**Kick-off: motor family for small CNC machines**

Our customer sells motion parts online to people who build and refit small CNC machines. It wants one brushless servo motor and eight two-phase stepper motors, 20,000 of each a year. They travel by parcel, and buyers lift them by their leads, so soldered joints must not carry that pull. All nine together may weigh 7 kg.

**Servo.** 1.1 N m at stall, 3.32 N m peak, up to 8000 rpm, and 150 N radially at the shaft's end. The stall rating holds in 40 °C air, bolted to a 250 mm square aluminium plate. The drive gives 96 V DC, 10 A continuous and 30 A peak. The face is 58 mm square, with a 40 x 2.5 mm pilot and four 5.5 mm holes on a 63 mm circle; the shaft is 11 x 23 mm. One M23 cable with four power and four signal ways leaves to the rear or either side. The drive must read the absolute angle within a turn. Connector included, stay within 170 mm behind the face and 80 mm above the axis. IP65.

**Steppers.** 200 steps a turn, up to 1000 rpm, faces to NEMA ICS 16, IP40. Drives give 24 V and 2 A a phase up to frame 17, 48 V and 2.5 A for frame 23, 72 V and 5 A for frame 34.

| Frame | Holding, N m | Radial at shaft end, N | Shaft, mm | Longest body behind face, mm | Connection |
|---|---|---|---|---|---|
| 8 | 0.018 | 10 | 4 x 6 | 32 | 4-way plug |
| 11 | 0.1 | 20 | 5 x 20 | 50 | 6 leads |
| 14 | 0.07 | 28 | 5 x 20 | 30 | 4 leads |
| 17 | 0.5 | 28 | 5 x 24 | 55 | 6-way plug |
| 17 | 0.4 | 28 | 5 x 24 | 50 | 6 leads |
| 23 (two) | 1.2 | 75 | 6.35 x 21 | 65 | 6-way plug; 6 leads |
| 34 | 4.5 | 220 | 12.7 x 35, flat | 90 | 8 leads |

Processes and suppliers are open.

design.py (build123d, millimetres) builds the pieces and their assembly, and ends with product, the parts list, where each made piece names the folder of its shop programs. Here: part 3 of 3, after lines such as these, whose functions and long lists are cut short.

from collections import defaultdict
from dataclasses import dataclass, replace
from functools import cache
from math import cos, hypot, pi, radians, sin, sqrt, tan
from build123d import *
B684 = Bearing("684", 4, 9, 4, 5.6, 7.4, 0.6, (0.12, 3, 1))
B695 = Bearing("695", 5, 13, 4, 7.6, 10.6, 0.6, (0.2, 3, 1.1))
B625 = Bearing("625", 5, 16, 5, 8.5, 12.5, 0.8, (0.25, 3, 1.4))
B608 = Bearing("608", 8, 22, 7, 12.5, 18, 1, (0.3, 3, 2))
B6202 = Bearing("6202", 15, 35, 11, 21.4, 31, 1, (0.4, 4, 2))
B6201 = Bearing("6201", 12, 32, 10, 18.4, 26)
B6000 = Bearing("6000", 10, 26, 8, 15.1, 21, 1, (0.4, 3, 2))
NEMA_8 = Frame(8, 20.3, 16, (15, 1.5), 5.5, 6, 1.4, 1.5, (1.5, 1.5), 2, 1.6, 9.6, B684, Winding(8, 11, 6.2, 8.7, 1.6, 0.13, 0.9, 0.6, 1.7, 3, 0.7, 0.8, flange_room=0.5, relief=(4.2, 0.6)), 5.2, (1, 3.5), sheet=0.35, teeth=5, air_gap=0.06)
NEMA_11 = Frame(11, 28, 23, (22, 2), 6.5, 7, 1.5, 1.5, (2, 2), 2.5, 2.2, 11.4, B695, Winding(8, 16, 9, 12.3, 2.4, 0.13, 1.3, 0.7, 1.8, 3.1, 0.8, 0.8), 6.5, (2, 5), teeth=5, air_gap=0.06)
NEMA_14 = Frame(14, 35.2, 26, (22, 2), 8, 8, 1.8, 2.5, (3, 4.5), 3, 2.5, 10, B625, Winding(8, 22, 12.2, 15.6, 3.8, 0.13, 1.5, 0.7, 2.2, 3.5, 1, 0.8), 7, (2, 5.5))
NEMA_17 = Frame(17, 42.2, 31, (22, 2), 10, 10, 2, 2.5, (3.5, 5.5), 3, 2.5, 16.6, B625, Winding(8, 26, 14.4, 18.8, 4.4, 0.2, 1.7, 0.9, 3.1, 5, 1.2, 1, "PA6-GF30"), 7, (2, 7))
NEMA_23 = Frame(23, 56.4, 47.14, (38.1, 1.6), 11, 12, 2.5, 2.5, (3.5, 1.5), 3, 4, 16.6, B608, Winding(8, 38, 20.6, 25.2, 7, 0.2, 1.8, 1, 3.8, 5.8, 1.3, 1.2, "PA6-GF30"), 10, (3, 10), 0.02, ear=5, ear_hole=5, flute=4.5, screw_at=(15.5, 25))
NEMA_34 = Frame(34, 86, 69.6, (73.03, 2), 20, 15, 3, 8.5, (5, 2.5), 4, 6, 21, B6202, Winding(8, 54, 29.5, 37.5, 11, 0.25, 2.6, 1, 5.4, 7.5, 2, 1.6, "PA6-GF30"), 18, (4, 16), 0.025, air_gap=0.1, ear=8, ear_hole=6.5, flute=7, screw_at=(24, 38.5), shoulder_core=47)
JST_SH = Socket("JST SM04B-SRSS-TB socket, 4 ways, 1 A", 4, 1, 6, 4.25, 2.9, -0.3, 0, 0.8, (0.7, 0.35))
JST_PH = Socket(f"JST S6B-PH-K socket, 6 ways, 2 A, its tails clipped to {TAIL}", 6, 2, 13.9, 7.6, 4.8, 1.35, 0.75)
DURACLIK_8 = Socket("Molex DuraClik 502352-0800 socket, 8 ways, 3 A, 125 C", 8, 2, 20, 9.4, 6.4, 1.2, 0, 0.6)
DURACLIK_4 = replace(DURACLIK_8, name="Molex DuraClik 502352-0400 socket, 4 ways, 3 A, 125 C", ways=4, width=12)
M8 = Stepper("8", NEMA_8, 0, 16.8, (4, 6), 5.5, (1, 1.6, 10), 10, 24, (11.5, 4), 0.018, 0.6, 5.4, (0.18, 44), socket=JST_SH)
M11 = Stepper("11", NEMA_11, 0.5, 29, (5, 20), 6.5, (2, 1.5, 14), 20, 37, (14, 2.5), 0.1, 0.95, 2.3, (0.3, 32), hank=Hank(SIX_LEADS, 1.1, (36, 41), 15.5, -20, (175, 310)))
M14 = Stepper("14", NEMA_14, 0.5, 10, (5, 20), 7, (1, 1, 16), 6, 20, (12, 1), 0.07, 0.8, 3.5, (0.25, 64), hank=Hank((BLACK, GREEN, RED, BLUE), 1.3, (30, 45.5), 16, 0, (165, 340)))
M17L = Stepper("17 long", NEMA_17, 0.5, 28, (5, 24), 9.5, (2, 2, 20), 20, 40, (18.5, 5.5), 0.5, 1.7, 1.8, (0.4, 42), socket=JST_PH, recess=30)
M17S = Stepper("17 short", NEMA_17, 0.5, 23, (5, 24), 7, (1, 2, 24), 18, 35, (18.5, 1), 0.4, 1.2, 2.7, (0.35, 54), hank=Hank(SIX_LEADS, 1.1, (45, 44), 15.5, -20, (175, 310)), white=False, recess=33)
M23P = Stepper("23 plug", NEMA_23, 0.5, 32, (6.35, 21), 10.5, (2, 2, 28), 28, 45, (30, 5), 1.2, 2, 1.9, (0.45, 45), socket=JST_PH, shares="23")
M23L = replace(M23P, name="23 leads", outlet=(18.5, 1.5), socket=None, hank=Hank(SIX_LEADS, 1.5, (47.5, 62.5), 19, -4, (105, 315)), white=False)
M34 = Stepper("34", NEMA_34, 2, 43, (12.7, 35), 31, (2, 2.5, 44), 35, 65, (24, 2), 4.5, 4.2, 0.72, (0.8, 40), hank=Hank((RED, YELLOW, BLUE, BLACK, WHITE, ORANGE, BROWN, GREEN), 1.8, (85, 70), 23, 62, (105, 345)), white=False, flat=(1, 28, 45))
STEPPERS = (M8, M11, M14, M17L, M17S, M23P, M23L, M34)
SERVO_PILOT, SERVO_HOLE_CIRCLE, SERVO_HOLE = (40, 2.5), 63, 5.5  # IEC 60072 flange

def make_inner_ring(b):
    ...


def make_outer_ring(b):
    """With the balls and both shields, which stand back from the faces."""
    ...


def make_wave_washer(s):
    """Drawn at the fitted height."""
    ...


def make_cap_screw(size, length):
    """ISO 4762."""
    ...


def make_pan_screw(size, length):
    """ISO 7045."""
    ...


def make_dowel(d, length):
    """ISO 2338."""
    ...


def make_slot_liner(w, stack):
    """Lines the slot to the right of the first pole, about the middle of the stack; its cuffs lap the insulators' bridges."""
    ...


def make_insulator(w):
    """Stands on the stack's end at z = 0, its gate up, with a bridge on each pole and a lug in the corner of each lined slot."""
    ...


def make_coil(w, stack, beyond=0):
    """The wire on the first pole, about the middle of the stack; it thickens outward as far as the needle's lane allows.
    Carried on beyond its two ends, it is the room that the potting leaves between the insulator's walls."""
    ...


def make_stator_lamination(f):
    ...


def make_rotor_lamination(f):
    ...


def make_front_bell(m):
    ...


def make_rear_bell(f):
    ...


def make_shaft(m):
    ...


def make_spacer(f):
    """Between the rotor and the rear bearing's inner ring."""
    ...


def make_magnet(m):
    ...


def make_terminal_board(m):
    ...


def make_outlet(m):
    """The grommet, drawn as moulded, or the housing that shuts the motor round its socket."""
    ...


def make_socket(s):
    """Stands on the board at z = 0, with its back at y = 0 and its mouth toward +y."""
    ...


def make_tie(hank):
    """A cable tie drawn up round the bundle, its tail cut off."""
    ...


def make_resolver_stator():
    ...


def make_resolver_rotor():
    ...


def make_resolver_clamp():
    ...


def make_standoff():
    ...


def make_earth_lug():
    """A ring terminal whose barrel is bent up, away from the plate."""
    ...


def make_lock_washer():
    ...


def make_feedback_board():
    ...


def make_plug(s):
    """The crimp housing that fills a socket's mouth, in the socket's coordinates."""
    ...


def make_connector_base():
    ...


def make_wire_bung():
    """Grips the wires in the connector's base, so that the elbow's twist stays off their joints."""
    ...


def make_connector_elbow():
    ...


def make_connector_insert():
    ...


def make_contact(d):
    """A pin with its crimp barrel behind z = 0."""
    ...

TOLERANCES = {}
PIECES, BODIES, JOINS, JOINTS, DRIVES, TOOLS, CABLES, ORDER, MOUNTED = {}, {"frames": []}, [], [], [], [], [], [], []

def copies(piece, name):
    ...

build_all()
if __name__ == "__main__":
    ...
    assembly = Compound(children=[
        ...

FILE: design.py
        *copies(make_resolver_rotor(), "Resolver rotor"),  # Resolver rotor
        *copies(make_resolver_stator(), "Resolver stator"),  # Resolver stator
        *copies(make_resolver_clamp(), "Resolver clamp"),  # Resolver clamp
        *copies(make_standoff(), "Standoff"),  # Standoff
        *copies(make_feedback_board(), "Feedback board"),  # Feedback board
        *copies(make_earth_lug(), "Earth lug"),  # Earth lug
        *copies(make_lock_washer(), "Lock washer"),  # Lock washer
        *copies(make_connector_base(), "Connector base"),  # Connector base
        *copies(make_wire_bung(), "Wire bung"),  # Wire bung
        *copies(make_connector_elbow(), "Connector elbow"),  # Connector elbow
        *copies(make_connector_insert(), "Connector insert"),  # Connector insert
        *copies(make_contact(2), "Power pin"),  # Power pin
        *copies(make_contact(1), "Signal pin"),  # Signal pin
        *copies(make_socket(DURACLIK_4), "Feedback socket 4 way"),  # Feedback socket 4 way
        *copies(make_socket(DURACLIK_8), "Feedback socket 8 way"),  # Feedback socket 8 way
        *copies(make_plug(DURACLIK_4), "Plug 4 way"),  # Plug 4 way
        *copies(make_plug(DURACLIK_8), "Plug 8 way"),  # Plug 8 way
        # NEMA 8
        *copies(make_rear_bell(NEMA_8), "Rear bell 8"),  # Rear bell 8
        *copies(make_stator_lamination(NEMA_8), "Stator lamination 8"),  # Stator lamination 8
        *copies(make_rotor_lamination(NEMA_8), "Rotor lamination 8"),  # Rotor lamination 8
        *copies(make_insulator(NEMA_8.winding), "Insulator 8"),  # Insulator 8
        *copies(make_spacer(NEMA_8), "Spacer 8"),  # Spacer 8
        *copies(make_front_bell(M8), "Front bell 8"),  # Front bell 8
        *copies(make_shaft(M8), "Shaft 8"),  # Shaft 8
        *copies(make_magnet(M8), "Magnet 8"),  # Magnet 8
        *copies(make_coil(NEMA_8.winding, M8.stack), "Coil 8"),  # Coil 8
        *copies(make_slot_liner(NEMA_8.winding, M8.stack), "Slot liner 8"),  # Slot liner 8
        *copies(make_terminal_board(M8), "Terminal board 8"),  # Terminal board 8
        *copies(make_outlet(M8), "Plug housing 8"),  # Plug housing 8
        # NEMA 11
        *copies(make_rear_bell(NEMA_11), "Rear bell 11"),  # Rear bell 11
        *copies(make_stator_lamination(NEMA_11), "Stator lamination 11"),  # Stator lamination 11
        *copies(make_rotor_lamination(NEMA_11), "Rotor lamination 11"),  # Rotor lamination 11
        *copies(make_insulator(NEMA_11.winding), "Insulator 11"),  # Insulator 11
        *copies(make_spacer(NEMA_11), "Spacer 11"),  # Spacer 11
        *copies(make_front_bell(M11), "Front bell 11"),  # Front bell 11
        *copies(make_shaft(M11), "Shaft 11"),  # Shaft 11
        *copies(make_magnet(M11), "Magnet 11"),  # Magnet 11
        *copies(make_coil(NEMA_11.winding, M11.stack), "Coil 11"),  # Coil 11
        *copies(make_slot_liner(NEMA_11.winding, M11.stack), "Slot liner 11"),  # Slot liner 11
        *copies(make_terminal_board(M11), "Terminal board 11"),  # Terminal board 11
        *copies(make_outlet(M11), "Grommet 11"),  # Grommet 11
        *copies(make_tie(M11.hank), "Tie 11"),  # Tie 11
        # NEMA 14
        *copies(make_rear_bell(NEMA_14), "Rear bell 14"),  # Rear bell 14
        *copies(make_stator_lamination(NEMA_14), "Stator lamination 14"),  # Stator lamination 14
        *copies(make_rotor_lamination(NEMA_14), "Rotor lamination 14"),  # Rotor lamination 14
        *copies(make_insulator(NEMA_14.winding), "Insulator 14"),  # Insulator 14
        *copies(make_spacer(NEMA_14), "Spacer 14"),  # Spacer 14
        *copies(make_front_bell(M14), "Front bell 14"),  # Front bell 14
        *copies(make_shaft(M14), "Shaft 14"),  # Shaft 14
        *copies(make_magnet(M14), "Magnet 14"),  # Magnet 14
        *copies(make_coil(NEMA_14.winding, M14.stack), "Coil 14"),  # Coil 14
        *copies(make_slot_liner(NEMA_14.winding, M14.stack), "Slot liner 14"),  # Slot liner 14
        *copies(make_terminal_board(M14), "Terminal board 14"),  # Terminal board 14
        *copies(make_outlet(M14), "Grommet 14"),  # Grommet 14
        *copies(make_tie(M14.hank), "Tie 14"),  # Tie 14
        # NEMA 17
        *copies(make_rear_bell(NEMA_17), "Rear bell 17"),  # Rear bell 17
        *copies(make_stator_lamination(NEMA_17), "Stator lamination 17"),  # Stator lamination 17
        *copies(make_rotor_lamination(NEMA_17), "Rotor lamination 17"),  # Rotor lamination 17
        *copies(make_insulator(NEMA_17.winding), "Insulator 17"),  # Insulator 17
        *copies(make_spacer(NEMA_17), "Spacer 17"),  # Spacer 17
        *copies(make_front_bell(M17L), "Front bell 17 long"),  # Front bell 17 long
        *copies(make_shaft(M17L), "Shaft 17 long"),  # Shaft 17 long
        *copies(make_magnet(M17L), "Magnet 17 long"),  # Magnet 17 long
        *copies(make_coil(NEMA_17.winding, M17L.stack), "Coil 17 long"),  # Coil 17 long
        *copies(make_slot_liner(NEMA_17.winding, M17L.stack), "Slot liner 17 long"),  # Slot liner 17 long
        *copies(make_terminal_board(M17L), "Terminal board 17 long"),  # Terminal board 17 long
        *copies(make_outlet(M17L), "Plug housing 17 long"),  # Plug housing 17 long

        *copies(make_front_bell(M17S), "Front bell 17 short"),  # Front bell 17 short
        *copies(make_shaft(M17S), "Shaft 17 short"),  # Shaft 17 short
        *copies(make_magnet(M17S), "Magnet 17 short"),  # Magnet 17 short
        *copies(make_coil(NEMA_17.winding, M17S.stack), "Coil 17 short"),  # Coil 17 short
        *copies(make_slot_liner(NEMA_17.winding, M17S.stack), "Slot liner 17 short"),  # Slot liner 17 short
        *copies(make_terminal_board(M17S), "Terminal board 17 short"),  # Terminal board 17 short
        *copies(make_outlet(M17S), "Grommet 17 short"),  # Grommet 17 short
        *copies(make_tie(M17S.hank), "Tie 17 short"),  # Tie 17 short
        # NEMA 23
        *copies(make_rear_bell(NEMA_23), "Rear bell 23"),  # Rear bell 23
        *copies(make_stator_lamination(NEMA_23), "Stator lamination 23"),  # Stator lamination 23
        *copies(make_rotor_lamination(NEMA_23), "Rotor lamination 23"),  # Rotor lamination 23
        *copies(make_insulator(NEMA_23.winding), "Insulator 23"),  # Insulator 23
        *copies(make_spacer(NEMA_23), "Spacer 23"),  # Spacer 23
        *copies(make_front_bell(M23P), "Front bell 23"),  # Front bell 23
        *copies(make_shaft(M23P), "Shaft 23"),  # Shaft 23
        *copies(make_magnet(M23P), "Magnet 23"),  # Magnet 23
        *copies(make_coil(NEMA_23.winding, M23P.stack), "Coil 23"),  # Coil 23
        *copies(make_slot_liner(NEMA_23.winding, M23P.stack), "Slot liner 23"),  # Slot liner 23
        *copies(make_terminal_board(M23P), "Terminal board 23 plug"),  # Terminal board 23 plug
        *copies(make_outlet(M23P), "Plug housing 23 plug"),  # Plug housing 23 plug
        *copies(make_terminal_board(M23L), "Terminal board 23 leads"),  # Terminal board 23 leads
        *copies(make_outlet(M23L), "Grommet 23 leads"),  # Grommet 23 leads
        *copies(make_tie(M23L.hank), "Tie 23 leads"),  # Tie 23 leads
        # NEMA 34
        *copies(make_rear_bell(NEMA_34), "Rear bell 34"),  # Rear bell 34
        *copies(make_stator_lamination(NEMA_34), "Stator lamination 34"),  # Stator lamination 34
        *copies(make_rotor_lamination(NEMA_34), "Rotor lamination 34"),  # Rotor lamination 34
        *copies(make_insulator(NEMA_34.winding), "Insulator 34"),  # Insulator 34
        *copies(make_spacer(NEMA_34), "Spacer 34"),  # Spacer 34
        *copies(make_front_bell(M34), "Front bell 34"),  # Front bell 34
        *copies(make_shaft(M34), "Shaft 34"),  # Shaft 34
        *copies(make_magnet(M34), "Magnet 34"),  # Magnet 34
        *copies(make_coil(NEMA_34.winding, M34.stack), "Coil 34"),  # Coil 34
        *copies(make_slot_liner(NEMA_34.winding, M34.stack), "Slot liner 34"),  # Slot liner 34
        *copies(make_terminal_board(M34), "Terminal board 34"),  # Terminal board 34
        *copies(make_outlet(M34), "Grommet 34"),  # Grommet 34
        *copies(make_tie(M34.hank), "Tie 34"),  # Tie 34
        # standard parts
        *copies(make_inner_ring(B684), "Inner ring 684"),  # Inner ring 684
        *copies(make_outer_ring(B684), "Outer ring 684"),  # Outer ring 684
        *copies(make_wave_washer(B684.spring), "Wave washer 684"),  # Wave washer 684
        *copies(make_inner_ring(B695), "Inner ring 695"),  # Inner ring 695
        *copies(make_outer_ring(B695), "Outer ring 695"),  # Outer ring 695
        *copies(make_wave_washer(B695.spring), "Wave washer 695"),  # Wave washer 695
        *copies(make_inner_ring(B625), "Inner ring 625"),  # Inner ring 625
        *copies(make_outer_ring(B625), "Outer ring 625"),  # Outer ring 625
        *copies(make_wave_washer(B625.spring), "Wave washer 625"),  # Wave washer 625
        *copies(make_inner_ring(B608), "Inner ring 608"),  # Inner ring 608
        *copies(make_outer_ring(B608), "Outer ring 608"),  # Outer ring 608
        *copies(make_wave_washer(B608.spring), "Wave washer 608"),  # Wave washer 608
        *copies(make_inner_ring(B6202), "Inner ring 6202"),  # Inner ring 6202
        *copies(make_outer_ring(B6202), "Outer ring 6202"),  # Outer ring 6202
        *copies(make_wave_washer(B6202.spring), "Wave washer 6202"),  # Wave washer 6202
        *copies(make_inner_ring(B6201), "Inner ring 6201"),  # Inner ring 6201
        *copies(make_outer_ring(B6201), "Outer ring 6201"),  # Outer ring 6201
        *copies(make_inner_ring(B6000), "Inner ring 6000"),  # Inner ring 6000
        *copies(make_outer_ring(B6000), "Outer ring 6000"),  # Outer ring 6000
        *copies(make_wave_washer(B6000.spring), "Wave washer 6000"),  # Wave washer 6000
        *copies(make_socket(JST_SH), "Socket 4 way"),  # Socket 4 way
        *copies(make_socket(JST_PH), "Socket 6 way"),  # Socket 6 way
        *copies(make_dowel(1, 10), "Dowel 1x10"),  # Dowel 1x10
        *copies(make_dowel(2, 6), "Dowel 2x6"),  # Dowel 2x6
        *copies(make_dowel(2, 18), "Dowel 2x18"),  # Dowel 2x18
        *copies(make_dowel(2, 20), "Dowel 2x20"),  # Dowel 2x20
        *copies(make_dowel(3, 28), "Dowel 3x28"),  # Dowel 3x28
        *copies(make_dowel(4, 35), "Dowel 4x35"),  # Dowel 4x35
        *copies(make_cap_screw(3, 6), "Cap screw M3x6"),  # Cap screw M3x6
        *copies(make_cap_screw(3, 12), "Cap screw M3x12"),  # Cap screw M3x12
        *copies(make_cap_screw(3, 45), "Cap screw M3x45"),  # Cap screw M3x45
        *copies(make_cap_screw(4, 10), "Cap screw M4x10"),  # Cap screw M4x10
        *copies(make_cap_screw(4, 65), "Cap screw M4x65"),  # Cap screw M4x65
        *copies(make_pan_screw(2, 24), "Pan screw M2x24"),  # Pan screw M2x24
        *copies(make_pan_screw(2.5, 6), "Pan screw M2.5x6"),  # Pan screw M2.5x6
        *copies(make_pan_screw(2.5, 37), "Pan screw M2.5x37"),  # Pan screw M2.5x37
        *copies(make_pan_screw(3, 20), "Pan screw M3x20"),  # Pan screw M3x20
        *copies(make_pan_screw(3, 35), "Pan screw M3x35"),  # Pan screw M3x35
        *copies(make_pan_screw(3, 40), "Pan screw M3x40"),  # Pan screw M3x40
    ])

    product = {
        "name": "AC servo motor, 58 mm frame, and eight hybrid stepper motors, NEMA 8 to 34",
        "yearly": 20000,
        "pieces": PIECES,
        "bodies": BODIES,
        "joins": JOINS,  # the earth screw has a lock washer and all others thread locker, and the steppers' stators are varnished
        "tolerances": TOLERANCES,
        "joints": JOINTS,
        "drives": DRIVES,
        "tools": TOOLS,  # the payload is the radial load that a shaft's end may carry
        # Supply: every motor hangs on a drive of its own in the machine's cabinet, which is left out; the stop button cuts those drives.
        # Servo: three phases from a 96 V DC drive, 10 A rated and 30 A peak, and earth, through the M23 power pins to the star board and the earth lug on the shrunk-in bearing plate.
        # Servo feedback: 12 V, 0.15 A on two M23 signal pins and RS-485 on the other two, to the feedback board, which reads resolver and thermistor.
        # NEMA 8, 11, 14 and 17: two phases from 24 V chopper drives, 0.6 to 1.7 A. NEMA 23: 48 V, 2 A. NEMA 34: 72 V, 4.2 A.
        # Each stepper's socket or flying leads go to its terminal board, and the coils' ends from there round the poles. No motor has a brake or a fan.
        "cables": CABLES,
        # A stepper's rotor is magnetised bare, once it is ground and cleaned, with one coil round each disc: two discs face each other with like poles.
        "order": ORDER,  # leads are threaded and soldered, the steppers' rotors ground on their centres and the magnets magnetised between these steps
        "show": [
            {"move": {drive["joint"]: 90 for drive in DRIVES}, "seconds": 0.7},
            {"move": {drive["joint"]: 180 for drive in DRIVES}, "seconds": 0.7},
            {"move": {drive["joint"]: 1440 if drive["joint"] == "servo" else 720 for drive in DRIVES}, "seconds": 2.6, "steady": True},
            {"move": {drive["joint"]: 0 for drive in DRIVES}, "seconds": 2},
        ],
        "stands": False,
        "mounted": MOUNTED,
        "part_of": "CNC machine",
        "spec": {
            "grams": 6100,
            "mates": [[bell, f"NEMA {m.frame.size}"] for bell, m in zip(MOUNTED[1:], STEPPERS)] + [[MOUNTED[0], f"PCD {SERVO_HOLE_CIRCLE}"]],
        },
    }
